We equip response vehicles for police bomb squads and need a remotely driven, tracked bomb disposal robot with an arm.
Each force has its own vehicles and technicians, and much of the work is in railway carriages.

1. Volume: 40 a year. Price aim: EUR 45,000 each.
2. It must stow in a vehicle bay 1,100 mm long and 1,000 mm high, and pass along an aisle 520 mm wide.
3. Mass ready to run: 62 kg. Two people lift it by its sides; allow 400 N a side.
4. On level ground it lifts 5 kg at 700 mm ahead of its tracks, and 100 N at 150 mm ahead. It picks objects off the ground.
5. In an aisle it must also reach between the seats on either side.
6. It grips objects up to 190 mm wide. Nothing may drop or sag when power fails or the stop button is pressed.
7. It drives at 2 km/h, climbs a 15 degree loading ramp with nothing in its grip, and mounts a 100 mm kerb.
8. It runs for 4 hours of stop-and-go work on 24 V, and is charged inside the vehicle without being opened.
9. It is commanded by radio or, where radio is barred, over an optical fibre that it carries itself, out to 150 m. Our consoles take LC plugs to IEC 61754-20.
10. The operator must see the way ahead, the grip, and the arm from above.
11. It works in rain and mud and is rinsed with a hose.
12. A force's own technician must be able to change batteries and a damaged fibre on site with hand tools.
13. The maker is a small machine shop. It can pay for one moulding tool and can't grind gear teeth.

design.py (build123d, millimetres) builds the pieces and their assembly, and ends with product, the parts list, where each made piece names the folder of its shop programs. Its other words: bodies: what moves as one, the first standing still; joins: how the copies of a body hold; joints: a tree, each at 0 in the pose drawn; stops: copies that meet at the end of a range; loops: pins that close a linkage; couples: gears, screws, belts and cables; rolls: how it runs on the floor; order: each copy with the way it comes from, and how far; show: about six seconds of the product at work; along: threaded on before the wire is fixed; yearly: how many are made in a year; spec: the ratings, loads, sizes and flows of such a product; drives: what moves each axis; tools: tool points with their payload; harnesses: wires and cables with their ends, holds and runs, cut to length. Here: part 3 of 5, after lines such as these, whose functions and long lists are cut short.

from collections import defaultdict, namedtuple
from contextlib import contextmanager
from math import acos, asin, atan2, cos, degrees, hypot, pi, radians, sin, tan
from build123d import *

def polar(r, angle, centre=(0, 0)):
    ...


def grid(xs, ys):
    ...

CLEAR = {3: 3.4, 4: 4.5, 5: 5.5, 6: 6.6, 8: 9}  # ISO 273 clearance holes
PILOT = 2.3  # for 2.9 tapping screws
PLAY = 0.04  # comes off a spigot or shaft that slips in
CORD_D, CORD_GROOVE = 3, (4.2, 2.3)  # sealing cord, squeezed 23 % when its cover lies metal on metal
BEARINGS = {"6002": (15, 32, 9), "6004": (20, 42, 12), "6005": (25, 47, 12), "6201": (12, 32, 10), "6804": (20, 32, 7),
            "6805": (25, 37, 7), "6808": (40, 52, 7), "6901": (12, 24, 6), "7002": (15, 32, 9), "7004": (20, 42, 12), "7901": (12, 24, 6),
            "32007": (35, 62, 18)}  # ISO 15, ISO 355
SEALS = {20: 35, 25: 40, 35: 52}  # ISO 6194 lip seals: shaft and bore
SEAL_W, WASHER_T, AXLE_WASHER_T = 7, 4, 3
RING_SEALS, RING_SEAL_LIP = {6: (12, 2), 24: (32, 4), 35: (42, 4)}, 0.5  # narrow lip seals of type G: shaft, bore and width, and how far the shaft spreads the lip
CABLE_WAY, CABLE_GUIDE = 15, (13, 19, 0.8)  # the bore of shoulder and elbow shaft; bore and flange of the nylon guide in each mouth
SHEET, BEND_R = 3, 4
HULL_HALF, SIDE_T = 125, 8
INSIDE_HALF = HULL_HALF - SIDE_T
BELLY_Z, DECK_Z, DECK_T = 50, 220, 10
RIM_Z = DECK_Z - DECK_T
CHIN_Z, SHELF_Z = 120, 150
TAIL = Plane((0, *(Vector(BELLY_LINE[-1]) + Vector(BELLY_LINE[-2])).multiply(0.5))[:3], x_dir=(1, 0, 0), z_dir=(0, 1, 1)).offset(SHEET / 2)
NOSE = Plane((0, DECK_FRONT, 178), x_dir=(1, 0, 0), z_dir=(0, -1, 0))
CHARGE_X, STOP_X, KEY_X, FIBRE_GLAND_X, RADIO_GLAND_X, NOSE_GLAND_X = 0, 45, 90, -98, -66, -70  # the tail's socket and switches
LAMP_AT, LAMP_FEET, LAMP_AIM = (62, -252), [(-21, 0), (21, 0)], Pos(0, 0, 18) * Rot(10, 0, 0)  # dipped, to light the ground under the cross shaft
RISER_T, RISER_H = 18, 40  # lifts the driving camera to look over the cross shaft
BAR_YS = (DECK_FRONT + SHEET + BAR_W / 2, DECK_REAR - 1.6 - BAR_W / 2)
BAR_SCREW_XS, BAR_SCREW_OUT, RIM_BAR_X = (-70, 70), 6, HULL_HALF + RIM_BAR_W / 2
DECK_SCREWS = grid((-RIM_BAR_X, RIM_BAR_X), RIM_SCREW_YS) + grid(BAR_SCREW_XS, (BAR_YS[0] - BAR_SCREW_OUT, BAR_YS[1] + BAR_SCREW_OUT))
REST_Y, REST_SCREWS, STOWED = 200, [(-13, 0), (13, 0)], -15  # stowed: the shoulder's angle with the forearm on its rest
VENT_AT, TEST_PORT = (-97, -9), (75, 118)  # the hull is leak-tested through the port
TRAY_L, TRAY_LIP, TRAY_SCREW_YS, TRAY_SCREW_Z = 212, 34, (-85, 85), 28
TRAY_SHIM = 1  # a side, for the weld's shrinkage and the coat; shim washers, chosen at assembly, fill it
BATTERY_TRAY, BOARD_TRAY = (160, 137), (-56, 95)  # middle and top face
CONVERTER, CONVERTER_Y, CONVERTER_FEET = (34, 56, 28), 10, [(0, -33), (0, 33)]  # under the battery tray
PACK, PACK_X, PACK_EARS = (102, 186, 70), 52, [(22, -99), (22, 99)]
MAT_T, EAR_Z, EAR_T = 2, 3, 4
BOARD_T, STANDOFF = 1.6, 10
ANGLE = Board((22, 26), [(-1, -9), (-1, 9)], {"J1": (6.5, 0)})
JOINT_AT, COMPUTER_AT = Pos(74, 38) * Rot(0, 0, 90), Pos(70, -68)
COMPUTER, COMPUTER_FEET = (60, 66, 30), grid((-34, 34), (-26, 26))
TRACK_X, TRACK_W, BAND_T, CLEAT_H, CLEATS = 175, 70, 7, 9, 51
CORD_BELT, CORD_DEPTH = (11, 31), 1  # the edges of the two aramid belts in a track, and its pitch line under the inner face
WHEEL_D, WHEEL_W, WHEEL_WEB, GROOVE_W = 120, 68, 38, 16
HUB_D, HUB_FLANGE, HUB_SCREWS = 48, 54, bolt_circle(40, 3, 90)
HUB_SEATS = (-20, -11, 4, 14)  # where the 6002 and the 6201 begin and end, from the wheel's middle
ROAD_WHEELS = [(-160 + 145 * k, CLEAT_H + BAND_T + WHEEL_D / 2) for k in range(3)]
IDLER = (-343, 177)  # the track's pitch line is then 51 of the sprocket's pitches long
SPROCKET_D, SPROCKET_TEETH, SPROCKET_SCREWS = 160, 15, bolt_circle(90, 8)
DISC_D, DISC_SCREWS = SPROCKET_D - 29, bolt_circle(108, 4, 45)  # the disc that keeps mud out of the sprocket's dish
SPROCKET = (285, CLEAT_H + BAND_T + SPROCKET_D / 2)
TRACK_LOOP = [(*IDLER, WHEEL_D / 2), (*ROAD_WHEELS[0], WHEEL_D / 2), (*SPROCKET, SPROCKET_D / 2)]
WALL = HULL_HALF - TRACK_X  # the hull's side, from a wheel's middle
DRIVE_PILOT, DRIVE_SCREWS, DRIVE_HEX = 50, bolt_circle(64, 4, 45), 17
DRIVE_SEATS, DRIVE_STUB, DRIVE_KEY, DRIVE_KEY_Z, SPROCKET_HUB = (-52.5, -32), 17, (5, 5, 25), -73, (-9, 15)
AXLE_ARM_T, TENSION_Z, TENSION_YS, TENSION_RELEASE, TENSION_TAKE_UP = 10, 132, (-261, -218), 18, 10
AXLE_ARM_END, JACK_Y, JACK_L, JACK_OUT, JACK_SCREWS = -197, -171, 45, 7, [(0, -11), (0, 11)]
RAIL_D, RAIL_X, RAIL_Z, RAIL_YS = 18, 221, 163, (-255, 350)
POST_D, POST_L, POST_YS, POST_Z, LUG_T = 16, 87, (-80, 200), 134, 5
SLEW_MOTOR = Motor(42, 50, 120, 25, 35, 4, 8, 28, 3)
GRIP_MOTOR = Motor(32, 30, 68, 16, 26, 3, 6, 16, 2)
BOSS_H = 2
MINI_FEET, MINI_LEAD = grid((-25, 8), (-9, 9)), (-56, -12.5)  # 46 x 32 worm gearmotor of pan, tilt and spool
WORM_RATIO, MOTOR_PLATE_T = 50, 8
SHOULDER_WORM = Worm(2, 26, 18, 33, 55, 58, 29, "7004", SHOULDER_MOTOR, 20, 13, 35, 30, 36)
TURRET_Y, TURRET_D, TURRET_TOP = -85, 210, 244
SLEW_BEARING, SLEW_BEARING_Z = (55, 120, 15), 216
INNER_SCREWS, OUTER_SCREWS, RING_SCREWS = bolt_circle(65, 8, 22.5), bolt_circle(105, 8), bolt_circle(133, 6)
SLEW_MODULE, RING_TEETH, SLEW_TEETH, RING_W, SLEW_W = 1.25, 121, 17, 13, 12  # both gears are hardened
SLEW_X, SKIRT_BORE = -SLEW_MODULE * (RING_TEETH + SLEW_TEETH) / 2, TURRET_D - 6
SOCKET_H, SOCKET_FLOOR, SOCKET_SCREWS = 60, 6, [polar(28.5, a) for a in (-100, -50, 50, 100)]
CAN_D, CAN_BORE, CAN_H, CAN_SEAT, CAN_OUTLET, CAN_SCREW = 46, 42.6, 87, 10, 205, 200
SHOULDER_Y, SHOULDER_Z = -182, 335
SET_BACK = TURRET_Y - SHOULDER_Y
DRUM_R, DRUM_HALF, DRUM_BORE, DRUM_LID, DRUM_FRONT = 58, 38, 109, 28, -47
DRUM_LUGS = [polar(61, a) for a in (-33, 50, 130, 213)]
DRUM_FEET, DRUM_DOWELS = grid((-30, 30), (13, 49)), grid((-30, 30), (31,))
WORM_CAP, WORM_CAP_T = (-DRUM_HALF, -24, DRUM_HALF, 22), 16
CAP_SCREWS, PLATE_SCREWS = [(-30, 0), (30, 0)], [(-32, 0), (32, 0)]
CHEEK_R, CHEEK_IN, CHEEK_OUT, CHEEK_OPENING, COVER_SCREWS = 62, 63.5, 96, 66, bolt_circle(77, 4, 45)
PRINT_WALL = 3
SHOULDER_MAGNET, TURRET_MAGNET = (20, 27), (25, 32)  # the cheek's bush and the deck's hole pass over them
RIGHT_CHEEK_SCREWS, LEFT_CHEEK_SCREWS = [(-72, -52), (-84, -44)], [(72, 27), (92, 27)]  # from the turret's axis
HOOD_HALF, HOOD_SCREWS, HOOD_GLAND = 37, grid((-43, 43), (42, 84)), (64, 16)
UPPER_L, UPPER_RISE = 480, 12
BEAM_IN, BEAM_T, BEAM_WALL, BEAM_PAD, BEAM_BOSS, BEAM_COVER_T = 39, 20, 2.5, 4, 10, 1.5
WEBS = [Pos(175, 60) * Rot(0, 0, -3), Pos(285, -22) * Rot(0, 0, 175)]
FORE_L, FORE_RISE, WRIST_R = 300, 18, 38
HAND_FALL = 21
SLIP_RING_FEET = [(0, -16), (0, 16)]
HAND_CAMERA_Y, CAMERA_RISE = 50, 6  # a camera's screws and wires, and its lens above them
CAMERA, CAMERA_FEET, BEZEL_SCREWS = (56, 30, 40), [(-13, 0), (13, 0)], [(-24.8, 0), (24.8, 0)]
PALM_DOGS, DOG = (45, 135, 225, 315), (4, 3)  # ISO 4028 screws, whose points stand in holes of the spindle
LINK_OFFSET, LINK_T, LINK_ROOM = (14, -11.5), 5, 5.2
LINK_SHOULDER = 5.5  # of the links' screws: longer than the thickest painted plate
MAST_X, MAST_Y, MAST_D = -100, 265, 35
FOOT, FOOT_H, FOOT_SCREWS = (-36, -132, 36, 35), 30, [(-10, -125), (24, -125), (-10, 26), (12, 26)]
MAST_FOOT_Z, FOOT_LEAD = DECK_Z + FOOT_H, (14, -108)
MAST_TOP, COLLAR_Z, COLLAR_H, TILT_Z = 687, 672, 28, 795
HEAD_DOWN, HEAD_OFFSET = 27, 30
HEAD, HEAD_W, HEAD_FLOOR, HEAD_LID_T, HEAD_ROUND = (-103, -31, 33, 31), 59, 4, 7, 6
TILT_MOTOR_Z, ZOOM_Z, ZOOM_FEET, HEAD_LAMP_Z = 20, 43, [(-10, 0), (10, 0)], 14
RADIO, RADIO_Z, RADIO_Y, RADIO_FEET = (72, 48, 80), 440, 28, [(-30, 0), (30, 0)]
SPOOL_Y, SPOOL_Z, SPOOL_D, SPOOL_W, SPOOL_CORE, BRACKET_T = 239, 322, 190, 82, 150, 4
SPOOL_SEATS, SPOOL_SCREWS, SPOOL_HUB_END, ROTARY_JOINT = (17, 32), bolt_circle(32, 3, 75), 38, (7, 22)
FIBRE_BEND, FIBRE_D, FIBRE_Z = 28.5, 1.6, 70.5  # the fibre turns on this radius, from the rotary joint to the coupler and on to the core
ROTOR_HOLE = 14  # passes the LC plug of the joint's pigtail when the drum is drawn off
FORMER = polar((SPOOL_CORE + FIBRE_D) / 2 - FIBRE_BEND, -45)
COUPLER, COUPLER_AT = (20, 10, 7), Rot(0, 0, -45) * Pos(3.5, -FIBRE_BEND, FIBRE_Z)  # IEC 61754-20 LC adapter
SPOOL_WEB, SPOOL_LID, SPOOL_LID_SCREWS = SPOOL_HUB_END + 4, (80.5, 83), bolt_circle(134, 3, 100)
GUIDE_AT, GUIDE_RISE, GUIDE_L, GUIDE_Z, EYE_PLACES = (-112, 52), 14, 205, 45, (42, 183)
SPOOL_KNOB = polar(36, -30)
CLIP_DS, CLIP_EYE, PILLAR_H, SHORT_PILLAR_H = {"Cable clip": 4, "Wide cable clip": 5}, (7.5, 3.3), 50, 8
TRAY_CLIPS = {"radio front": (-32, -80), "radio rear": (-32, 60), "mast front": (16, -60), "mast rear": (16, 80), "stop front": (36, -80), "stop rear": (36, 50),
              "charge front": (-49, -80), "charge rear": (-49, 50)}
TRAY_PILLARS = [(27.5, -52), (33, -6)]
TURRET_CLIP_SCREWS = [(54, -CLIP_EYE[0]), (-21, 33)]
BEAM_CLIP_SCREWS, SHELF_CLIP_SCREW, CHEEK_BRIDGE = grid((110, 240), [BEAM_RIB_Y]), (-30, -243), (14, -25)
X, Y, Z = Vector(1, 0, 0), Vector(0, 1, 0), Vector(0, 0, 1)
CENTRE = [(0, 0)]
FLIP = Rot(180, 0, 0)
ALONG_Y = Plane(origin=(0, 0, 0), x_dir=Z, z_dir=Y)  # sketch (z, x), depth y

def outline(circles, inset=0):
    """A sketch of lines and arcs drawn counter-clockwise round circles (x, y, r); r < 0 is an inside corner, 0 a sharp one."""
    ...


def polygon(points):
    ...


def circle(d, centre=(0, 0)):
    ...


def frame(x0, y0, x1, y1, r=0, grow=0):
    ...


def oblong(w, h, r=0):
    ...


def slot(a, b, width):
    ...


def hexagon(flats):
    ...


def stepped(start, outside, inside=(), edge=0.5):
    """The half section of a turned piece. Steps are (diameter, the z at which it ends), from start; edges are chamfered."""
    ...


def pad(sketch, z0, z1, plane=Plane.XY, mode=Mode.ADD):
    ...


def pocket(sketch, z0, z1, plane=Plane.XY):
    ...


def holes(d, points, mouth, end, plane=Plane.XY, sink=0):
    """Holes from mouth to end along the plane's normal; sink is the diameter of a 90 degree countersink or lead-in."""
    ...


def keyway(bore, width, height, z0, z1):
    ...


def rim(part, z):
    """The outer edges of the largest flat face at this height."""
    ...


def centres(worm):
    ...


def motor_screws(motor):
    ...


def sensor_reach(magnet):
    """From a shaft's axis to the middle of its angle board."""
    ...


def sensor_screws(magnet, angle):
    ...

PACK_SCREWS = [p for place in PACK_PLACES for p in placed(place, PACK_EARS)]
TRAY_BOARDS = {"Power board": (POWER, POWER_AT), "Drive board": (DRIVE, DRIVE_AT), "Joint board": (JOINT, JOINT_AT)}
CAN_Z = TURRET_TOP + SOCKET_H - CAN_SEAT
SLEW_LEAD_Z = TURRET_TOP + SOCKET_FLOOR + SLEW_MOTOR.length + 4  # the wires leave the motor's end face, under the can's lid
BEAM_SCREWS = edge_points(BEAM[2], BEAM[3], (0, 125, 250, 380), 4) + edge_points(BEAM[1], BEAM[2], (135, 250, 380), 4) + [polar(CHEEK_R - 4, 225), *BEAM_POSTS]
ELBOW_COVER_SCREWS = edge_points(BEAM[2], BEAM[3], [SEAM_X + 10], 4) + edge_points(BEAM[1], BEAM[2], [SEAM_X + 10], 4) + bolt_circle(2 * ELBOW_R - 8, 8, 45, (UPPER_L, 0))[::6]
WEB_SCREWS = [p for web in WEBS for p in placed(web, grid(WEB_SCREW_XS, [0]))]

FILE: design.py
def make_spool():
    """The tether's inner end comes through the core along the tangent, runs round a former, and is plugged into the coupler on its post."""
    r, core, face = SPOOL_D / 2, SPOOL_CORE / 2, 3 + SPOOL_W
    around, (length, width, height) = 2 * FIBRE_BEND - FIBRE_D - 1, COUPLER
    with BuildPart() as spool:
        revolve(Plane.XZ * polygon([(core - 4, 3), (r, 3), (r, 7), (core, 7), (core, face - 7), (r, face - 7), (r, face - 1), (r - 1, face), (r - 5, face),
                                    (r - 7, SPOOL_LID[1]), (r - 7, SPOOL_LID[0]), (core - 4, SPOOL_LID[0]), (core - 4, SPOOL_WEB), (ROTOR_HOLE / 2, SPOOL_WEB),
                                    (ROTOR_HOLE / 2, SPOOL_HUB_END + 1), (9.5, SPOOL_HUB_END + 1), (9.5, SPOOL_HUB_END), (19.7, SPOOL_HUB_END), (19.7, SPOOL_HUB_END - 12),
                                    (23.5, SPOOL_HUB_END - 12), (23.5, SPOOL_HUB_END), (core - 4, SPOOL_HUB_END)]), Axis.Z)
        sector = polygon([FORMER, *(polar(60, angle, FORMER) for angle in (190, 260, 330))])
        pocket(circle(around + 16, FORMER) & sector, FIBRE_Z - 5, FIBRE_Z + 5)  # passes the plug
        pad((circle(around, FORMER) - circle(around - 6, FORMER)) & polygon([FORMER, *(polar(60, angle, FORMER) for angle in (250, 290, 330))]), SPOOL_WEB, FIBRE_Z + 3)
        pad(oblong(length, width + 6, 1), SPOOL_WEB - FIBRE_Z, height / 2, Plane(COUPLER_AT))
        pocket(oblong(length, width + 0.2), -height / 2, height / 2, Plane(COUPLER_AT))
        pocket(oblong(length - 6, width), SPOOL_WEB - FIBRE_Z, 0, Plane(COUPLER_AT))
        for x, y in SPOOL_LID_SCREWS:
            pad(slot((x, y), (1.04 * x, 1.04 * y), 8), SPOOL_WEB, SPOOL_LID[0])
        holes(PILOT, SPOOL_LID_SCREWS, SPOOL_LID[0], SPOOL_LID[0] - 9)
        holes(CLEAR[4], SPOOL_SCREWS, SPOOL_WEB, SPOOL_HUB_END)
    return spool.part


def make_spool_lid():
    low, high = SPOOL_LID
    with BuildPart() as lid:
        revolve(Plane.XZ * polygon([(0, low), (SPOOL_D / 2 - 7.4, low), (SPOOL_D / 2 - 7.4, high), (26, high), (24, high + 2), (0, high + 2)]), Axis.Z)
        for rib in (frame(-58, -9, 58, -6.5), frame(6.5, -58, 9, 58)):
            pad(rib, low - 6, low)
        holes(CLEAR[3], SPOOL_LID_SCREWS, high, low)
        holes(CLEAR[4], [SPOOL_KNOB], high, low)
    return lid.part


def make_spool_knob():
    with BuildPart() as knob:
        revolve(stepped(0, [(14, 14)], edge=2), Axis.Z)
        holes(4, CENTRE, 0, 10)
    return knob.part


def make_guide_post():
    with BuildPart() as post:
        revolve(stepped(0, [(12, GUIDE_Z + 9)]), Axis.Z)
        holes(5, CENTRE, 0, 14)
        holes(4, CENTRE, GUIDE_Z + 9, GUIDE_Z - 5)
        holes(5.1, [(0, GUIDE_Z)], 6, -6, Plane.YZ)
    return post.part


def make_guide_rod():
    with BuildPart() as rod:
        pad(circle(5), 0, GUIDE_L)
    return rod.part


def make_guide_eye():
    with BuildPart() as eye:
        pad(outline([(0, 0, 7.5), (0, 10, 9)]), 0, 22)
        chamfer(rim(eye, 0) + rim(eye, 22), 1.5)
        holes(5, CENTRE, 22, 0)
        for mouth in (0, 22):
            holes(8, [(0, 10)], mouth, 11, sink=11)
        holes(4, [(11, 0)], -7.5, 0, ALONG_Y)
    return eye.part


# ======== Bought parts
def cap_screw(m, length):
    """ISO 4762."""
    with BuildPart() as screw:
        revolve(stepped(-length, [(m, 0), ({3: 5.5, 4: 7, 5: 8.5, 6: 10, 8: 13}[m], m)], edge=0), Axis.Z)
        pocket(hexagon({3: 2.5, 4: 3, 5: 4, 6: 5, 8: 6}[m]), 0.45 * m, m)
    return screw.part


def button_screw(m, length):
    """ISO 7380."""
    r, h = {3: 2.85, 4: 3.8, 5: 4.75, 6: 5.25}[m], 0.55 * m
    with BuildPart() as screw:
        revolve(Plane.XZ * polygon([(0, -length), (m / 2, -length), (m / 2, 0), (r, 0), (r, 0.25 * h), (0.5 * r, h), (0, h)]), Axis.Z)
        pocket(hexagon({3: 2, 4: 2.5, 5: 3, 6: 4}[m]), 0.3 * h, h)
    return screw.part


def sunk_screw(m, length):
    """ISO 10642."""
    with BuildPart() as screw:
        revolve(Plane.XZ * polygon([(0, -length), (m / 2, -length), (m / 2, -0.62 * m), (1.12 * m, 0), (0, 0)]), Axis.Z)
        pocket(hexagon({3: 2, 4: 2.5, 5: 3, 6: 4}[m]), -0.44 * m, 0)
    return screw.part


def set_screw(m, length):
    """ISO 4026."""
    with BuildPart() as screw:
        pad(circle(m), -length, 0)
        pocket(hexagon(m / 2), -0.4 * length, 0)
    return screw.part


def dog_screw():
    """ISO 4028, M6 x 8."""
    with BuildPart() as screw:
        revolve(stepped(-8, [(DOG[0] - PLAY, DOG[1] - 8), (6, 0)], edge=0), Axis.Z)
        pocket(hexagon(3), -2, 0)
    return screw.part


def tapping_screw(d, length):
    with BuildPart() as screw:
        revolve(Plane.XZ * polygon([(0, -length), (0.3, -length), (d / 2, 2.3 - length), (d / 2, 0), (2.75, 0), (2.75, 1.4), (1.8, 2.4), (0, 2.4)]), Axis.Z)
        for turn in (0, 90):
            pocket(Rot(0, 0, turn) * oblong(3, 0.7), 1.1, 2.4)
    return screw.part


def shoulder_screw():
    with BuildPart() as screw:
        revolve(stepped(-LINK_SHOULDER - LINK_T, [(5, -LINK_SHOULDER), (6 - PLAY, 0), (10, 3)], edge=0), Axis.Z)
        pocket(hexagon(3), 1, 3)
    return screw.part


def sleeve(bore, d, length):
    """Washers, dowels, spacers, ring magnets and round windows."""
    with BuildPart() as ring:
        revolve(stepped(0, [(d, length)], [(bore, length)], 0), Axis.Z)
    return ring.part


def turned_part(start, outside, inside=(), edge=0.5):
    with BuildPart() as part:
        revolve(stepped(start, outside, inside, edge), Axis.Z)
    return part.part


def nut(m, flats, height):
    with BuildPart() as part:
        pad(hexagon(flats), 0, height)
        holes(m, CENTRE, 0, height)
    return part.part


def parallel_key(width, height, length):
    with BuildPart() as key:
        pad(slot((0, (width - length) / 2), (0, (length - width) / 2), width), 0, height, Plane.YZ)
    return key.part


# A bearing's balls or rollers, cage and seals lie within its two rings
def inner_ring(name):
    bore, od, width = BEARINGS[name]
    return turned_part(0, [(bore + 0.32 * (od - bore), width)], [(bore, width)], 0.3)


def outer_ring(name):
    bore, od, width = BEARINGS[name]
    return turned_part(0, [(od, width)], [(bore + 0.32 * (od - bore) + 0.1, width)], 0.3)


# Seals are drawn as they sit: as sold their rims are 0.2 over the bore and their lips bear
def lip_seal(shaft):
    r, outer = shaft / 2, SEALS[shaft] / 2
    with BuildPart() as seal:
        revolve(Plane.XZ * polygon([(outer, 0), (outer, SEAL_W), (r + 0.5, SEAL_W), (r, 2), (r + 2, 1), (r + 2.5, 5), (outer - 1.5, 5), (outer - 1.5, 0)]), Axis.Z)
    return seal.part


def ring_seal(shaft):
    """Its lip is drawn as it is before the shaft spreads it."""
    (bore, width), r = RING_SEALS[shaft], shaft / 2
    lip = r - RING_SEAL_LIP
    with BuildPart() as seal:
        revolve(Plane.XZ * polygon([(r + 0.8, 0), (bore / 2, 0), (bore / 2, width), (lip, width), (lip, 0.7 * width)]), Axis.Z)
    return seal.part


def sealing_cord(line):
    """A ring that lies along this line, drawn as it is before it is squeezed."""
    path = frame(*line).outer_wire()
    with BuildPart() as cord:
        sweep(Plane(path @ 0, z_dir=path % 0) * circle(CORD_D), path)
    return cord.part


def wire_seal(bore, z0, z1, ways):
    """It is slit to take the wires, and the gaps between them are filled with sealant"""
    with BuildPart() as seal:
        pad(circle(bore), z0, z1)
        for d, point in ways:
            holes(d, [point], z1, z0)
    return seal.part


def cable_guide():
    """Its mouth is rounded, so that the wires roll over it."""
    bore, flange, t = CABLE_GUIDE
    with BuildPart() as guide:
        revolve(stepped(-8, [(CABLE_WAY - 0.1, 0), (flange, t)], [(bore, t)], 0), Axis.Z)
        fillet(guide.edges().group_by(Axis.Z)[-1].sort_by(SortBy.RADIUS)[0], 2)
    return guide.part


def skirt_seal():
    r = SKIRT_BORE / 2
    with BuildPart() as seal:
        revolve(Plane.XZ * polygon([(r - 1.5, 0), (r - 0.5, 0), (r, 2), (r, 7), (r - 3, 7), (r - 3, 3)]), Axis.Z)
    return seal.part


def slewing_ring(outer):
    bore, od, width = SLEW_BEARING
    with BuildPart() as ring:
        revolve(stepped(0, [(od if outer else 84.9, width)], [(85.1 if outer else bore, width)]), Axis.Z)
        if outer:
            holes(CLEAR[5], OUTER_SCREWS, width, 0)
            holes(9.5, OUTER_SCREWS, width, width - 5.4)
        else:
            holes(5, INNER_SCREWS, width, 0)
    return ring.part


def gearmotor(motor):
    """Its face lies on z = 0; motor, brake and encoder follow the gearbox."""
    with BuildPart() as case:
        revolve(stepped(-motor.length, [(motor.d - 1, 18 - motor.length), (motor.d - 2, -motor.gear), (motor.d, 0), (motor.boss - PLAY, BOSS_H)]), Axis.Z)
        holes(motor.shaft + 0.1, CENTRE, BOSS_H, -10)
        holes(motor.m, motor_screws(motor), 0, -2 * motor.m)
        if motor is GRIP_MOTOR:
            holes(5, CENTRE, -motor.length, 7 - motor.length)  # two-pole socket
    return case.part


def gearmotor_shaft(motor):
    with BuildPart() as shaft:
        revolve(stepped(-10, [(motor.shaft - 0.03, motor.out)], edge=0.3), Axis.Z)
        pad(frame(0, 0.02 - motor.key / 2, motor.shaft / 2 + 0.4 * motor.key, motor.key / 2 - 0.02), motor.out - 1 - 1.35 * motor.shaft, motor.out - 1)
    return shaft.part


TRACK_MOTOR_AXIS, TRACK_MOTOR_L = -49, 205


def track_gearmotor():
    with BuildPart() as case:
        pad(oblong(72, 72, 8), -85, 0)
        pad(circle(42 - PLAY), 0, 5)
        for d, start, end in ((62, 30, 85), (68, 85, 175), (60, 175, TRACK_MOTOR_L)):
            pad(circle(d, (0, TRACK_MOTOR_AXIS)), start, end, Plane.YZ)
        holes(35, CENTRE, 5, 0)
        holes(28.1, CENTRE, 0, -34)
        holes(6, DRIVE_SCREWS, 0, -14)
    return case.part


def track_gearmotor_output():
    with BuildPart() as quill:
        revolve(stepped(-34, [(28, 0)], [(17, 0)]), Axis.Z)
        keyway(17, 5, 5, -34, 0)
    return quill.part


def mini_gearmotor():
    with BuildPart() as case:
        pad(frame(-31.5, -16, 14.5, 16, 3), -25, 0)
        pad(circle(10), 0, 0.8)
        pad(circle(24.4, (0, -12.5)), -64, -31.5, Plane.YZ)
        holes(6.1, CENTRE, 1, -25)
        holes(3, MINI_FEET, 0, -6.5)
    return case.part


def mini_gearmotor_shaft():
    with BuildPart() as shaft:
        pad(circle(6), -25, 14)
        pocket(frame(2.5, -3, 4, 3), 3, 14)
    return shaft.part


def battery_pack():
    with BuildPart() as pack:
        pad(oblong(*PACK[:2], 6), 0, PACK[2])
        chamfer(rim(pack, PACK[2]), 3)
        pocket(oblong(60, 150, 8), PACK[2] - 4, PACK[2])
        pad(oblong(25, 156), PACK[2] - 2, PACK[2] - 0.5)  # its lifting strap, lying flat
        pad(slot(*PACK_EARS, 12), EAR_Z, EAR_Z + EAR_T)
        holes(CLEAR[4], PACK_EARS, EAR_Z + EAR_T, EAR_Z)
    return pack.part


def computer():
    width, depth, height = COMPUTER
    with BuildPart() as box:
        pad(oblong(width + 16, depth, 3), 0, 2)
        pad(oblong(width, depth, 3), 0, height)
        for k in range(-3, 4):
            pocket(frame(7 * k - 2, -depth / 2, 7 * k + 2, -4), height - 5, height)
        holes(CLEAR[3], COMPUTER_FEET, 2, 0)
    return box.part


def radio():
    """Its back lies on z = 0; y is up."""
    width, depth, height = RADIO
    with BuildPart() as box:
        pad(oblong(width, height, 5), 0, depth)
        chamfer(rim(box, depth), 3)
        for side in (-1, 1):
            for z in range(6, depth - 8, 9):
                pocket(Pos(side * width / 2, 0) * oblong(6, height - 16), z, z + 4)
        pad(circle(9, (10, -24)), height / 2, height / 2 + 70, ALONG_Y)  # aerial, behind the mast
        holes(4, RADIO_FEET, 0, 8)
    return box.part


def fibre_converter():
    with BuildPart() as box:
        pad(oblong(*CONVERTER[:2], 3), 0, CONVERTER[2])
        pad(slot(*CONVERTER_FEET, 12), 0, 2.4)
        holes(CLEAR[3], CONVERTER_FEET, 2.4, 0)
    return box.part

def fibre_coupler():
    length, width, height = COUPLER
    with BuildPart() as body:
        pad(oblong(length, width), -height / 2, height / 2)
        holes(1.25, CENTRE, -length / 2, length / 2, Plane.YZ)
        for side in (-1, 1):
            pocket(oblong(4.6, 4.6), side * 3, side * length / 2, Plane.YZ)
    return body.part


def nose_lamp():
    axis = Plane(LAMP_AIM * Plane.XZ.location)
    with BuildPart() as lamp:
        pad(slot(*LAMP_FEET, 12), 0, 7)
        pad(circle(28), -16, 20, axis)
        holes(22, CENTRE, 20, 18, axis)
        holes(CLEAR[4], LAMP_FEET, 7, 0)
    return lamp.part


def camera_module():
    with BuildPart() as module:
        pad(oblong(43.8, 23.8, 6), 18, 26)
        for x in (-10, 10):
            pad(circle(17, (x, 0)), 26, 37)
            holes(12, [(x, 0)], 37, 35)
    return module.part


def camera_window():
    with BuildPart() as pane:
        pad(oblong(43.8, 23.8, 6), 37, 40)
    return pane.part


def zoom_camera():
    with BuildPart() as camera:
        pad(frame(-17, -16, 16, 16, 2), ZOOM_Z - 13, HEAD_W)
        pad(circle(22, (0, ZOOM_Z)), 16, HEAD[2] - 4, Plane.YZ)
        holes(3, ZOOM_FEET, HEAD_W, HEAD_W - 6)
    return camera.part


def slip_ring():
    with BuildPart() as stator:
        pad(slot(*SLIP_RING_FEET, 8), 0, 3)
        pad(circle(22), 0, 8)
        holes(8.1, CENTRE, 8, 1)
        holes(CLEAR[3], SLIP_RING_FEET, 3, 0)
    return stator.part


def gland(cable_d):
    with BuildPart() as body:
        revolve(stepped(-8, [(12, 5.5), (16.7, 17), (14, 22)], edge=0), Axis.Z)
        pad(hexagon(15), 0, 3.5)
        holes(6.5, CENTRE, 6, -8)
        holes(cable_d + 0.1, CENTRE, 22, 6)  # its seal, drawn squeezed
    return body.part


def p_clip(piece):
    """The screw stands at the origin, the bundle runs along y."""
    with BuildPart() as band:
        pad(circle(2 * CLIP_EYE[1] - 0.2, CLIP_EYE), -5, 5, Plane.XZ)
        pad(frame(-5, -5, CLIP_EYE[0], 5), 0, 2.4)
        holes(CLIP_DS[piece], [CLIP_EYE], -5, 5, Plane.XZ)
        holes(CLEAR[3], CENTRE, 2.4, 0)
    return band.part


def pillar(height):
    with BuildPart() as post:
        pad(hexagon(6), 0, height)
        pad(circle(3), -3.5, 0)
        holes(3, CENTRE, height, height - 5)
    return post.part


def rail_plug():
    # Its three ribs are 15.5 across as sold, and are drawn bent to the tube's bore
    bore = RAIL_D - 4
    ribs = [step for z in (-9, -6, -3) for step in ((bore - 3, z), (bore + 0.08, z + 1))]
    return turned_part(-10, [*ribs, (bore - 3, 0), (RAIL_D, 5)], edge=1.5)


def circlip():
    """DIN 471, for a shaft of 20."""
    with BuildPart() as ring:
        pad(circle(23.2, (0, 0.5)), 0, 1.2)
        pad(frame(-5.8, -13, 5.8, 0, 1), 0, 1.2)
        pocket(frame(-1.8, -14, 1.8, 0), 0, 1.2)
        holes(19, CENTRE, 0, 1.2)
        holes(2, [(-3.8, -11), (3.8, -11)], 0, 1.2)
    return ring.part


def cord_belt():
    half = (CORD_BELT[1] - CORD_BELT[0]) / 2
    with BuildPart() as belt:
        pad(outline(TRACK_LOOP, -2 * CORD_DEPTH), -half, half)
        pocket(outline(TRACK_LOOP), -half, half)
    return belt.part


def tether():
    """The wound fibre, with its outer layer's turns."""
    turns, low, high, r = 14, 7, SPOOL_W - 4, SPOOL_D / 2 - 4
    ridge = [(r - 1.6 * (k % 3 == 0), low + (high - low) * k / (3 * turns)) for k in range(3 * turns + 1)]
    with BuildPart() as coil:
        revolve(Plane.XZ * polygon([(SPOOL_CORE / 2, low), *ridge, (SPOOL_CORE / 2, high)]), Axis.Z)
    return coil.part


# ======== How it goes together
# Screws and worm plugs are set with medium threadlocker, which also seals the threads that pass through the hull
# Axle flanges, drive housings, glands, lids, caps, covers, hood, and the mast's foot, socket, collar, neck and knuckle are bedded on sealant, and the boards are conformally coated
# Gears, worms, the grip screw and the fingers' pins are greased
PLACES, BODIES, JOINS, ORDER, STANDARD = defaultdict(list), defaultdict(list), [], [], {}
JOINTS, COUPLES, LOOPS, DRIVES, CLIPS = [], [], [], [], {}
BENCHES = [ORDER]


def at(point, z_dir=Z, x_dir=None):
    return Plane(point, x_dir=x_dir, z_dir=z_dir).location


def spot(place, x=0, y=0, z=0):
    return [round(v, 3) for v in (place * Pos(x, y, z)).position]


def heading(place, direction=Z):
    return [round(v, 6) for v in (place * Pos(direction)).position - place.position]


def copy_of(piece, place, body, **joins):
    PLACES[piece].append(place)
    name = f"{piece}-{len(PLACES[piece])}"
    BODIES[body].append(name)
    for how, others in joins.items():
        JOINS.extend([name, other, how] for other in ([others] if isinstance(others, str) else others))
    return name


def step(names, way=None, travel=40, /, **how):
    if how:
        BENCHES[-1].append({"put": names, **how})
    elif BENCHES[-1]:
        BENCHES[-1].append({"put": names, "from": list(way), "travel": travel})
    else:
        BENCHES[-1].append({"put": names})


def put(piece, place, body, way=Z, travel=40, how=None, **joins):
    """Fits one copy. It comes from the given way, in its own frame."""
    name = copy_of(piece, place, body, **joins)
    step([name], heading(place, way), travel, **(how or {}))
    return name


def put_all(piece, place, points, body, way=Z, travel=30, onward=None, **joins):
    """onward: the further moves that lead out into the open."""
    names = [copy_of(piece, place * Pos(*p), body, **joins) for p in points]
    step(names, heading(place, way), travel, **({"path": [heading(place, way * travel), *onward]} if onward else {}))
    return names


@contextmanager
def aside(name, way=Z, travel=60, **how):
    """What is fitted inside is built on the bench first."""
    BENCHES.append([])
    yield
    ORDER.append({"group": name, "steps": BENCHES.pop()})
    step(["@" + name], way, travel, **how)


def screws(kind, m, length, place, points, body, onward=None):
    piece = f"{kind} screw M{m}x{length}"
    standard = {"Cap": "ISO4762", "Button": "ISO7380", "Sunk": "ISO10642", "Set": "ISO4026"}[kind]
    STANDARD[piece] = {"bought": f"{standard} M{m}x{length}", "finish": "stainless steel"}
    return put_all(piece, place, points, body, travel=length + 2, onward=onward)


def tapping_screws(place, points, body):
    return put_all("Tapping screw", place, points, body, travel=12)


def bearing_rings(size, place, inner, outer):
    """inner and outer are the bodies of the two rings."""
    special = {"32007": ("taper roller bearing 32007 X, 35 x 62 x 18", 224), "6808": ("sealed thin section ball bearing 6808, 40 x 52 x 7", 33),
               "7004": ("angular contact ball bearing 7004 A, 30 degrees, 20 x 42 x 12", 68), "7002": ("angular contact ball bearing 7002 A, 30 degrees, 15 x 32 x 9", 30),
               "7901": ("angular contact ball bearing 7901 A5, 25 degrees, 12 x 24 x 6", 11)}
    names = []
    for ring, body, share in (("inner", inner, 0.3), ("outer", outer, 0.7)):
        bought = {"bought": special[size][0], "grams": round(share * special[size][1])} if size in special else {"bought": f"BEARING {size}"}
        STANDARD[f"Bearing {size} {ring}"] = {**bought, "material": "bearing steel", "finish": "steel"}
        names.append(copy_of(f"Bearing {size} {ring}", place, body))
    return names


def bearing(size, place, inner, outer, way=Z, travel=40):
    names = bearing_rings(size, place, inner, outer)
    step(names, heading(place, way), travel)
    return names


def seated(rings, shaft=None, housing=None, on_shaft="press"):
    """Names what the rings are tight on; a ring with no such piece is a sliding fit between shoulders."""
    for inner, outer in rings:
        JOINS.extend(join for join in ([inner, shaft, on_shaft], [outer, housing, "press"]) if join[1])


def unit(piece, place, fixed, moving, spin=0, way=-Z, travel=40, **how):
    """A gearmotor: its case and its output."""
    names = [copy_of(piece, place, fixed), copy_of(piece + " output", place * Rot(0, 0, spin), moving)]
    step(names, heading(place, way), travel, **how)
    return names


def hinge(name, on, moves, place, span=None, axis=Z, **more):
    JOINTS.append({"name": name, "type": "hinge", "on": on, "moves": moves, "at": spot(place), "axis": heading(place, axis), **({"range": span} if span else {}), **more})


def drive(joint, motor, rated, peak, speed, brake=False):
    DRIVES.append({"joint": joint, "by": motor, "rated": rated, "peak": peak, "speed": speed, "brake": brake})


def couple(follows, driver, ratio, between):
    COUPLES.append({"follows": follows, "drive": driver, "ratio": ratio, "between": between})


def meshed(teeth, other_teeth, other_angle, line):
    """The angle of a gear that lies on this line from the other, so that their teeth interlock."""
    return line + 180 + 180 / teeth + (line - other_angle) * other_teeth / teeth


def up(z):
    return Pos(0, 0, z)


def down(z):
    return Pos(0, 0, z) * FLIP


def radial(r, z):
    return at((r, 0, z), X, Y)


def outward(side, y, z, x=TRACK_X):
    """A frame on a transverse axis: x forward, z away from the hull."""
    return at((side * x, y, z), side * X, -Y)


def clip(name, place, body, piece="Cable clip"):
    CLIPS[name] = {"by": put(piece, place, body, travel=20), "at": spot(place, CLIP_EYE[0], 0, CLIP_EYE[1]), "along": heading(place, Y)}
    screws("Button", 3, 6, place * up(2.4), CENTRE, body)


LEFT, RIGHT = Plane.YZ.location, at((0, 0, 0), -X, -Y)
DECK = up(DECK_Z)
UNDER_TRAY = Pos(0, *BATTERY_TRAY) * up(-SHEET) * Rot(0, 180, 0)
TURRET = Pos(0, TURRET_Y, TURRET_TOP)
SHOULDER = Pos(0, SHOULDER_Y, SHOULDER_Z) * LEFT
UPPER = SHOULDER * Rot(0, 0, UPPER_RISE)
FORE = Pos(*spot(UPPER, UPPER_L)) * RIGHT * Rot(0, 0, FORE_RISE)
WRIST = FORE * Pos(FORE_L, 0) * Rot(0, 0, -FORE_RISE - HAND_FALL)
HAND = WRIST * at((0, 0, 0), X, -Z)
GRIPPER = HAND * ALONG_Y.location
MAST = Pos(MAST_X, MAST_Y, MAST_FOOT_Z)
KNUCKLE = Pos(MAST_X, MAST_Y, TILT_Z) * RIGHT
CAMERA_HEAD = KNUCKLE * Rot(0, 0, -HEAD_DOWN) * up(HEAD_OFFSET)
SPOOL = Pos(MAST_X + FOOT[0] - BRACKET_T, SPOOL_Y, SPOOL_Z) * RIGHT
SIDES = {"right": -1, "left": 1}
OUT_OF_NOSE, OUT_OF_TAIL = ([[0, y, 0], [0, 0, 90]] for y in (50, -60))


def build_camera(feet, body):
    place = feet * Pos(0, CAMERA_RISE)
    case = put("Camera case", place, body)
    put("Camera module", place, body)
    window = put("Camera window", place, body)
    put("Camera bezel", place * up(CAMERA[2]), body, glue=window)
    screws("Button", 3, 8, place * up(CAMERA[2] + 2), BEZEL_SCREWS, body)
    return case


def fit_gland(place, body, wall, onward=None, piece="Cable gland"):
    put(piece, place, body, travel=15)
    put_all("Gland nut", place * down(-wall), CENTRE, body, Z, 12, onward)


def fit_ring_seal(shaft, face, holder, travel=15):
    put(f"Ring seal {shaft}", face * up(-RING_SEALS[shaft][1]), "hull", travel=travel, press=holder)


def build_hull():
    belly = put("Belly", Location(), "hull")
    plates = [put("Side plate", Pos(x, 0, 0) * LEFT, "hull", side * Z, weld=belly) for side, x in ((-1, -HULL_HALF), (1, INSIDE_HALF))]  # TIG
    with aside("nose", Z, 80):
        nose = put("Nose sheet", Location(), "hull", weld=[belly, *plates])
        put_all("Clinch nut", Pos(*LAMP_AT) * down(SHELF_Z - SHEET), LAMP_FEET, "hull", press=nose)
    for y, turn, sheet in zip(BAR_YS, (180, 0), (nose, belly)):  # the seams under the sealing cord are dressed flush
        put("Cross bar", Pos(0, y, RIM_Z) * Rot(0, 0, turn), "hull", weld=[sheet, *plates])
    for side, plate in zip((-1, 1), plates):
        put("Rim bar", Pos(side * RIM_BAR_X, 0, RIM_Z), "hull", side * X, weld=plate)
    for side in SIDES.values():
        put("Port plug", outward(side, *TEST_PORT, HULL_HALF), "hull", travel=12)
    with aside("nose camera", -Y, 30):
        feet = NOSE.location * Pos(0, RISER_H, RISER_T)
        build_camera(feet, "hull")
        riser = put("Camera riser", NOSE.location, "hull", -Z)
        screws("Button", 3, 10, feet * down(-4), CAMERA_FEET, "hull")
    put_all("Tapping screw", NOSE.location * down(-SHEET), CAMERA_FEET, "hull", Z, 12, OUT_OF_NOSE)
    put_all("Cable bush", NOSE.location * down(-SHEET), CENTRE, "hull", Z, 13, OUT_OF_NOSE, glue=riser)
    fit_gland(NOSE.location * Pos(NOSE_GLAND_X, 0), "hull", SHEET, OUT_OF_NOSE)
    clip("shelf", Pos(*SHELF_CLIP_SCREW, SHELF_Z) * Rot(0, 0, -90), "hull")
    put("Nose lamp", Pos(*LAMP_AT, SHELF_Z), "hull")
    screws("Button", 4, 12, Pos(*LAMP_AT, SHELF_Z + 7), LAMP_FEET, "hull")
    for piece, x in (("Fibre gland", FIBRE_GLAND_X), ("Cable gland", RADIO_GLAND_X)):
        fit_gland(TAIL.location * Pos(x, 0), "hull", SHEET, OUT_OF_TAIL, piece)
    for piece, x in (("Charging socket", CHARGE_X), ("Stop button", STOP_X), ("Key switch", KEY_X)):
        put(piece, TAIL.location * Pos(x, 0), "hull")
        put_all("Panel nut", TAIL.location * Pos(x, 0) * down(-SHEET), CENTRE, "hull", Z, 26, OUT_OF_TAIL)


def fit_wheel(name, place):
    """The 6201 is pressed to its shoulder, and the 6002 until it meets the spacer; the wheel then slides on."""
    with aside(name, heading(place), 50):
        hub = put("Wheel hub", place, name)
        rings = [bearing("6201", place * up(HUB_SEATS[2]), "hull", name)]
        put("Bearing spacer", place, "hull", -Z)
        rings.append(bearing("6002", place * up(HUB_SEATS[0]), "hull", name, -Z))
        wheel = put("Wheel", place, name, travel=60)
    seated(rings, housing=hub)
    put("Axle washer", place * up(HUB_SEATS[3]), "hull")
    screws("Cap", 6, 16, place * up(HUB_SEATS[3] + AXLE_WASHER_T), CENTRE, "hull")
    put("Hub cap", place, name)
    screws("Button", 4, 12, place * up(WHEEL_WEB / 2 + 4), HUB_SCREWS, name)
    hinge(name, "hull", name, Pos(place.position), axis=X)
    return wheel


def fit_track_drive(name, side):
    place, body = outward(side, *SPROCKET), f"{name} sprocket"
    motor = unit("Track gearmotor", place * up(WALL - SIDE_T), "hull", body, path=[[-side * 12, 0, 0], [0, -70, 0], [0, 0, 170]])
    with aside(f"{name} drive", side * X, 60):
        shaft = put("Drive shaft", place, body)
        rings = [bearing("6004", place * up(z), body, "hull", way, 55) for z, way in zip(DRIVE_SEATS, (-Z, Z))]
        put("Key 5x5x25", place * Pos(5.5, 0, DRIVE_KEY_Z), body, X, 15)
        housing = put("Drive housing", place, "hull", travel=80)
        put("Lip seal 20", place * up(SPROCKET_HUB[0] - 1 - SEAL_W), "hull", press=housing)
    seated(rings, shaft)
    screws("Cap", 6, 25, place * up(WALL + 7), DRIVE_SCREWS, "hull")
    with aside(body, side * X, 60):
        sprocket = put("Sprocket", place, body)
        for turn in (Location(), Rot(0, 0, 45) * FLIP):
            put("Sprocket rim", place * turn, body)
            screws("Button", 5, 20, place * turn * up(WHEEL_WEB / 2), SPROCKET_SCREWS[::2], body)
    put("Large washer", place * up(SPROCKET_HUB[1]), body)
    screws("Cap", 8, 20, place * up(SPROCKET_HUB[1] + WASHER_T), CENTRE, body)
    put("Sprocket disc", place, body)
    tapping_screws(place * up(WHEEL_WEB / 2 + PRINT_WALL), DISC_SCREWS, body)
    hinge(f"{name} track", "hull", body, Pos(place.position), axis=X)
    drive(f"{name} track", motor, 25, 34, 450, True)
    return sprocket


def build_running_gear():
    for side in SIDES.values():
        for centre in ROAD_WHEELS:
            place = outward(side, *centre)
            put("Stub axle", place, "hull", travel=20)
            put_all("Large washer", place * down(WALL - SIDE_T), CENTRE, "hull", Z, 10, [[0, 30, 0], [0, 0, 160]])
            screws("Cap", 8, 20, place * down(WALL - SIDE_T - WASHER_T), CENTRE, "hull")
    sprockets = {name: fit_track_drive(name, side) for name, side in SIDES.items()}
    with aside("front axle", -Y, 100):
        put("Cross shaft", outward(1, *IDLER, 0), "hull")
        for side, x in ((-1, -HULL_HALF - AXLE_ARM_T), (1, HULL_HALF)):
            put("Axle arm", Pos(x, 0, 0) * LEFT, "hull", side * Z, 80)
            screws("Set", 5, 8, Pos(x + AXLE_ARM_T / 2, IDLER[0], IDLER[1] + 20 - PLAY / 2), CENTRE, "hull")
    for k, (name, side) in enumerate(SIDES.items()):
        for y in TENSION_YS:
            place = outward(side, y, TENSION_Z, HULL_HALF + AXLE_ARM_T)
            put("Large washer", place, "hull")
            screws("Cap", 8, 25, place * up(WASHER_T), CENTRE, "hull")
        jack = outward(side, JACK_Y, TENSION_Z, HULL_HALF)
        put("Jack block", jack, "hull")
        screws("Button", 5, 20, jack * up(12), JACK_SCREWS, "hull")
        wheels = {f"{name} wheel {n + 1}": centre for n, centre in enumerate(ROAD_WHEELS)}
        for joint, centre in {**wheels, f"{name} idler": IDLER}.items():
            wheel = fit_wheel(joint, outward(side, *centre))
            COUPLES.append({"follows": joint, "drive": f"{name} track", "between": [wheel, sprockets[name]], "belt": f"Track-{k + 1}"})
        # The endless track is worked over the wheels while the jack screws are slack, and runs round with them
        place = Pos(side * TRACK_X, 0, 0) * LEFT
        with aside(f"{name} track", in_place="threaded"):
            belts = put_all("Track cord belt", place, [(0, 0, way * sum(CORD_BELT) / 2) for way in (-1, 1)], "hull")
            put("Track", place, "hull", overmould=belts)
        put("Jack screw", jack * at((JACK_Y - AXLE_ARM_END - JACK_L, 0, JACK_OUT), -X, Y), "hull",  # a 5 mm key turns it, between hull and track
            how={"path": [[0, JACK_L, 0], [0, 0, 25], [side * 120, 0, 0]]})
        with aside(f"{name} rail", side * X, 30):
            rail = put("Rail", at((side * RAIL_X, 0, RAIL_Z), Y), "hull")
            put_all("Rail lug", Pos(side * (HULL_HALF + POST_L + LUG_T / 2) - LUG_T / 2, 0, POST_Z) * LEFT, grid(POST_YS, [0]), "hull", -Y, weld=rail)
            for y, way in zip(RAIL_YS, (-Y, Y)):
                put("Rail plug", at((side * RAIL_X, y, RAIL_Z), way), "hull", press=rail)
        posts = [copy_of("Rail post", outward(side, y, POST_Z, HULL_HALF), "hull") for y in POST_YS]
        ORDER.insert(-2, {"put": posts, "from": [side, 0, 0], "travel": 100})
        for y in POST_YS:
            screws("Cap", 8, 100, outward(side, y, POST_Z, HULL_HALF + POST_L + LUG_T), CENTRE, "hull")


def fit_board(piece, board, place, body, carrier, wall):
    put_all("Standoff", place * up(-wall), board.holes, body, -Z, 15, press=carrier)
    put(piece, place * up(STANDOFF - wall), body, travel=70)
    screws("Button", 3, 6, place * up(STANDOFF - wall + BOARD_T), board.holes, body)


def fix_tray(middle, top):
    for side in SIDES.values():
        wall, points = at((side * INSIDE_HALF, middle, top + TRAY_SCREW_Z), -side * X, Y), grid(TRAY_SCREW_YS, [0])
        put_all("Tray shim", wall, points, "hull", -side * Y, 15)
        screws("Button", 4, 10, wall * up(TRAY_SHIM + SHEET), points, "hull")


def build_electrics():
    place = Pos(0, *BOARD_TRAY)
    with aside("board tray", Z, 130):
        tray = put("Board tray", place, "hull")
        for piece, (board, where) in TRAY_BOARDS.items():
            fit_board(piece, board, place * where, "hull", tray, SHEET)
    fix_tray(*BOARD_TRAY)
    put("Computer", place * COMPUTER_AT, "hull", travel=130)
    screws("Button", 3, 6, place * COMPUTER_AT * up(2), COMPUTER_FEET, "hull")
    put_all("Pillar", place, TRAY_PILLARS, "hull", travel=130)
    with aside("battery tray", Z, 120):
        tray = put("Battery tray", Pos(0, *BATTERY_TRAY), "hull")
        put_all("Battery standoff", Pos(0, *BATTERY_TRAY) * up(-SHEET), PACK_SCREWS, "hull", -Z, 15, press=tray)
        put("Battery mat", Pos(0, *BATTERY_TRAY), "hull", glue=tray)
        put("Fibre converter", UNDER_TRAY * Pos(0, CONVERTER_Y), "hull")
        screws("Button", 3, 6, UNDER_TRAY * Pos(0, CONVERTER_Y, 2.4), CONVERTER_FEET, "hull")
        for name, point in TRAY_CLIPS.items():
            clip(name, Pos(*point) * UNDER_TRAY * Rot(0, 0, 180), "hull")
    fix_tray(*BATTERY_TRAY)


def fit_sensor(place, magnet, angle, fixed, moving, shaft, lift=0.5, in_cheek=False):
    """A ring magnet on the shaft, and the board that reads it from the side."""
    put(f"Ring magnet {magnet[0]}", place * up(lift), moving, travel=30, glue=shaft)
    board = place * Rot(0, 0, angle) * Pos(sensor_reach(magnet), 0)
    if in_cheek:
        put_all("Angle board", board, CENTRE, fixed, Z, 8, [heading(board, -20 * X), heading(board, 40 * Z)])
    else:
        put("Angle board", board, fixed, travel=25)
    screws("Button", 3, 6, board * up(BOARD_T), ANGLE.holes, fixed)


def worm_frames(place, worm, way, angle):
    """The worm's place, its spin, and its motor plate's place, for a wheel at this angle."""
    spin = -way * WORM_RATIO * (angle + 90)
    axis = place * at((0, -centres(worm), 0), way * X, -way * Z)
    return axis * Rot(0, 0, 90 + spin), -90 - spin, axis * up(worm.wall)


def fit_worm_set(name, place, worm, way, angle, size, fixed, moving, housing=None):
    """The far bearings and the wheel go in first. The worm is screwed in through the wheel's throat, and then the shaft centres the wheel."""
    worm_place, wheel_place, body = worm_frames(place, worm, way, angle)[0], place * Rot(0, 0, angle), f"{name.lower()} worm"
    far = bearing(worm.bearing, worm_place * up(worm.seat), body, fixed, -Z, 125)
    rings = bearing(size, place * up(worm.hub), moving, fixed, -Z, 75)
    wheel = put(f"{name} wheel", wheel_place, moving, -Z, 60)
    screwed = {"from": heading(worm_place, -Z), "travel": 125, "lead": pi * worm.module, "at": spot(worm_place), "aside": {wheel: heading(place, 0.6 * worm.module * Y)}}
    screw = put(f"{name} worm", worm_place, body, how=screwed)
    seated([far, bearing(worm.bearing, worm_place * down(-worm.seat), body, fixed)], screw)  # face to face, set without end float by the cap's shim or the plug
    shaft = put(f"{name} shaft", wheel_place, moving, -Z, 95)
    seated([rings], shaft, housing)
    return shaft


def fit_worm_motor(name, place, worm, way, angle, fixed, path):
    _, spin, plate = worm_frames(place, worm, way, angle)
    with aside(f"{name.lower()} motor", path=path):
        put(f"{name} motor plate", plate, fixed)
        motor = unit(f"{name} gearmotor", plate * down(MOTOR_PLATE_T), fixed, f"{name.lower()} worm", spin)
        screws("Sunk", worm.motor.m, {5: 16, 4: 14, 3: 12}[worm.motor.m], plate * FLIP, motor_screws(worm.motor), fixed)
    return motor


SHOULDER_GEAR = (SHOULDER * Rot(0, 180, 0), SHOULDER_WORM, -1, -UPPER_RISE)


def build_shoulder():
    place, worm = SHOULDER_GEAR[:2]
    housing = put("Shoulder housing", SHOULDER, "turret")
    shaft = fit_worm_set("Shoulder", *SHOULDER_GEAR, "32007", "turret", "upper arm", housing)
    cap = SHOULDER * at((DRUM_FRONT, -centres(worm), 0), -X, Z)
    put("Worm shim", cap * up(DRUM_FRONT + worm.seat + BEARINGS[worm.bearing][2]), "turret")
    put("Worm cap", cap, "turret")
    screws("Cap", 6, 20, cap * up(WORM_CAP_T - 6), CAP_SCREWS, "turret")
    put("Key plug", cap * up(WORM_CAP_T), "turret", travel=15)
    cone, cup = bearing_rings("32007", SHOULDER * up(worm.hub), "upper arm", "turret")
    step([cone], X, 70)  # pressed on with the shaft's far end on the anvil
    put("Lid shim", SHOULDER * up(DRUM_LID), "turret", travel=70)
    with aside("shoulder lid", X, 70):
        lid = put("Shoulder lid", SHOULDER, "turret")
        step([cup], -X)  # it lifts off its cone, and is pressed in with the lid's outer face on the anvil
    seated([(cone, cup)], shaft, lid)
    screws("Sunk", 5, 20, SHOULDER * up(DRUM_HALF), DRUM_LUGS, "turret")
    for side, holder in ((place, housing), (SHOULDER, lid)):
        put("Lip seal 35", side * up(DRUM_HALF - SEAL_W), "turret", travel=50, press=holder)
    for mouth in (up(CHEEK_IN + 12), down(-BEAM_IN - BEAM_BOSS)):
        put("Cable guide", SHOULDER * mouth, "upper arm", glue=shaft)
    put_all("Dowel 6x16", TURRET * Pos(0, -SET_BACK, -8), DRUM_DOWELS, "turret", -Z, press=housing)


def build_deck():
    ring = Pos(0, TURRET_Y, SLEW_BEARING_Z)
    with aside("deck"):
        deck = put("Deck", DECK, "hull")
        step([copy_of("Slewing ring outer", ring, "hull"), copy_of("Slewing ring inner", ring, "turret")], Z)
        screws("Cap", 5, 16, ring * up(SLEW_BEARING[2] - 5.4), OUTER_SCREWS, "hull")
        put("Ring gear", DECK * Pos(0, TURRET_Y), "hull")
        screws("Sunk", 4, 20, DECK * Pos(0, TURRET_Y, RING_W), RING_SCREWS, "hull")
        with aside("turret"):
            base = put("Turret base", TURRET, "turret")
            spindle = put("Turret spindle", TURRET, "turret", travel=50, glue=base)
            put("Spindle seal", TURRET, "turret", glue=spindle)
            put("Skirt seal", DECK * Pos(0, TURRET_Y), "turret", -Z, press=base)
            with aside("shoulder", Z, 20):
                build_shoulder()
            screws("Sunk", 6, 20, TURRET * Pos(0, -SET_BACK, -10) * Rot(0, 180, 0), DRUM_FEET, "turret")
        screws("Cap", 5, 20, TURRET * up(-6), INNER_SCREWS, "turret")
        fit_sensor(Pos(0, TURRET_Y) * down(DECK_Z - DECK_T), TURRET_MAGNET, -90, "hull", "turret", spindle)
        put("Breather", DECK * Pos(*VENT_AT), "hull")
        put("Deck seal", up(RIM_Z + CORD_GROOVE[1] / 2), "hull", -Z, glue=deck)  # so that it stays in its groove when the deck is lifted
    for point in DECK_SCREWS:
        screws("Sunk", 4, 20, DECK, [point], "hull")
    hinge("turret", "hull", "turret", ring * up(SLEW_BEARING[2] / 2), [-150, 150])
    hinge("shoulder", "turret", "upper arm", SHOULDER, [STOWED, 196])
    hinge("shoulder worm", "turret", "shoulder worm", SHOULDER * Pos(0, -centres(SHOULDER_WORM)), axis=X)
    couple("shoulder worm", "shoulder", -WORM_RATIO, ["Shoulder worm-1", "Shoulder wheel-1"])


def fit_outer_support(piece, place, axis, body, cap):
    """Its bearing is pressed in first, and then slides onto the cap's trunnion with a removable retaining compound."""
    with aside(piece.lower(), X, 50):
        support = put(piece, place, body)
        seated([bearing("6805", axis * down(-BEAM_IN), "forearm", body, -Z)], cap, support, "glue")


def build_turret():
    for name, point, turn in zip(("duct", "hood"), TURRET_CLIP_SCREWS, (90, 180)):
        clip(name, TURRET * Pos(*point) * Rot(0, 0, turn), "turret", "Wide cable clip")
    drive("shoulder", fit_worm_motor("Shoulder", *SHOULDER_GEAR, "turret", [[0, 30, 0], [0, 0, 60]]), 155, 230, 12, True)
    screws("Cap", 5, 12, worm_frames(*SHOULDER_GEAR)[2] * up(MOTOR_PLATE_T - 5), PLATE_SCREWS, "turret")
    with aside("hood", path=[[0, 8, 0], [0, 0, 70]]):
        hood = put("Turret hood", TURRET, "turret")
        put("Sealing grommet", TURRET * at((-HOOD_HALF, *HOOD_GLAND), -X), "turret", travel=10, glue=hood)
    screws("Button", 4, 12, TURRET * up(4), HOOD_SCREWS, "turret")
    put("Right beam", UPPER * up(-BEAM_IN), "upper arm", -Z, 20)
    for web in WEBS:
        put("Web", UPPER * web * at((0, 0, 0), Y, X), "upper arm", -Y, 20)
    with aside("forearm", X, 20):
        build_forearm()
    put("Circlip", FORE * up(BEAM_IN + BEAM_BOSS), "upper arm", snap="Elbow shaft-1")
    fit_outer_support("Left beam", UPPER * up(BEAM_IN), FORE, "upper arm", "Elbow cap-1")
    for name, point in zip(("beam root", "beam middle"), BEAM_CLIP_SCREWS):
        clip(name, UPPER * Pos(*point) * down(-BEAM_IN - BEAM_PAD) * Rot(0, 0, 90), "upper arm")
    for side in SIDES.values():
        face = lambda z: UPPER * (up(z) if side > 0 else down(-z))
        flat = lambda points: [(x, side * y) for x, y in points]
        screws("Button", 5, 12, face(BEAM_IN + BEAM_WALL), flat(WEB_SCREWS), "upper arm")
        for piece in ("Beam cover", "Elbow cover"):
            cover = put(piece, UPPER * up(side * (BEAM_IN + BEAM_T + BEAM_COVER_T / 2) - BEAM_COVER_T / 2), "upper arm", side * Z, 30)
        screws("Button", 3, 8, face(BEAM_IN + BEAM_T + BEAM_COVER_T), flat(BEAM_SCREWS + ELBOW_COVER_SCREWS), "upper arm")
        put("Cover plug", face(BEAM_IN + BEAM_T + BEAM_COVER_T) * Pos(UPPER_L, 0), "upper arm", glue=cover)
    put("Beam plug", UPPER * down(-BEAM_IN - BEAM_T - BEAM_COVER_T), "upper arm", glue="Beam cover-1")
    put("Right cheek", SHOULDER, "turret", -Z)
    screws("Cap", 4, 16, TURRET * up(8), RIGHT_CHEEK_SCREWS, "turret")
    with aside("left cheek", X, 80):
        cheek = put("Left cheek", SHOULDER, "turret")
        put_all("Insert", SHOULDER * up(CHEEK_IN + 7), sensor_screws(SHOULDER_MAGNET, 30), "turret", press=cheek)
        put("Cheek bush", SHOULDER * up(BEAM_IN + BEAM_BOSS + 0.3), "turret", -Z, glue=cheek)
    screws("Cap", 4, 16, TURRET * up(8), LEFT_CHEEK_SCREWS, "turret")
    fit_sensor(SHOULDER * up(CHEEK_IN + 7), SHOULDER_MAGNET, 30, "turret", "upper arm", "Shoulder shaft-1", in_cheek=True)
    for side in SIDES.values():
        place = outward(side, SHOULDER_Y, SHOULDER_Z, CHEEK_OUT)
        put("End cover", place, "turret")
        tapping_screws(place * up(3), COVER_SCREWS, "turret")
    socket, spin = TURRET * Pos(SLEW_X, 0), meshed(SLEW_TEETH, RING_TEETH, 0, 180)
    with aside("slewing drive", path=[[0, 0, 26], [-70, 0, 0]]):
        holder = put("Motor socket", socket, "turret")
        put("Pinion bush", socket * up(-10), "turret", -Z, press=holder)
        motor = unit("Slewing gearmotor", socket * down(SOCKET_FLOOR), "turret", "slewing pinion", -spin, travel=90)
        screws("Sunk", 4, 12, socket * FLIP, motor_screws(SLEW_MOTOR), "turret")
        pinion = put("Slew pinion", socket * up(SOCKET_FLOOR - SLEW_MOTOR.out - 1) * Rot(0, 0, spin), "slewing pinion", -Z, glue=motor[1])
    screws("Cap", 4, 16, socket * up(8), SOCKET_SCREWS, "turret", [[0, 0, 130], [-80, 0, 0]])
    over = Pos(SLEW_X, TURRET_Y, CAN_Z) * Rot(0, 0, CAN_OUTLET)
    can = put("Motor can", over, "turret", travel=90)
    screws("Set", 3, 6, socket * Rot(0, 0, CAN_SCREW) * radial(CAN_D / 2 + 6, SOCKET_H - CAN_SEAT / 2), CENTRE, "turret")
    put("Sealing grommet", over * radial(CAN_D / 2, SLEW_LEAD_Z - CAN_Z), "turret", travel=10, glue=can)
    put("Can lid", over * up(CAN_H), "turret", glue=can)  # on sealant, once the wires are soldered
    hinge("slewing pinion", "turret", "slewing pinion", socket * up(SOCKET_FLOOR))
    couple("slewing pinion", "turret", RING_TEETH / SLEW_TEETH, [pinion, "Ring gear-1"])
    drive("turret", motor, 50, 72, 20, True)
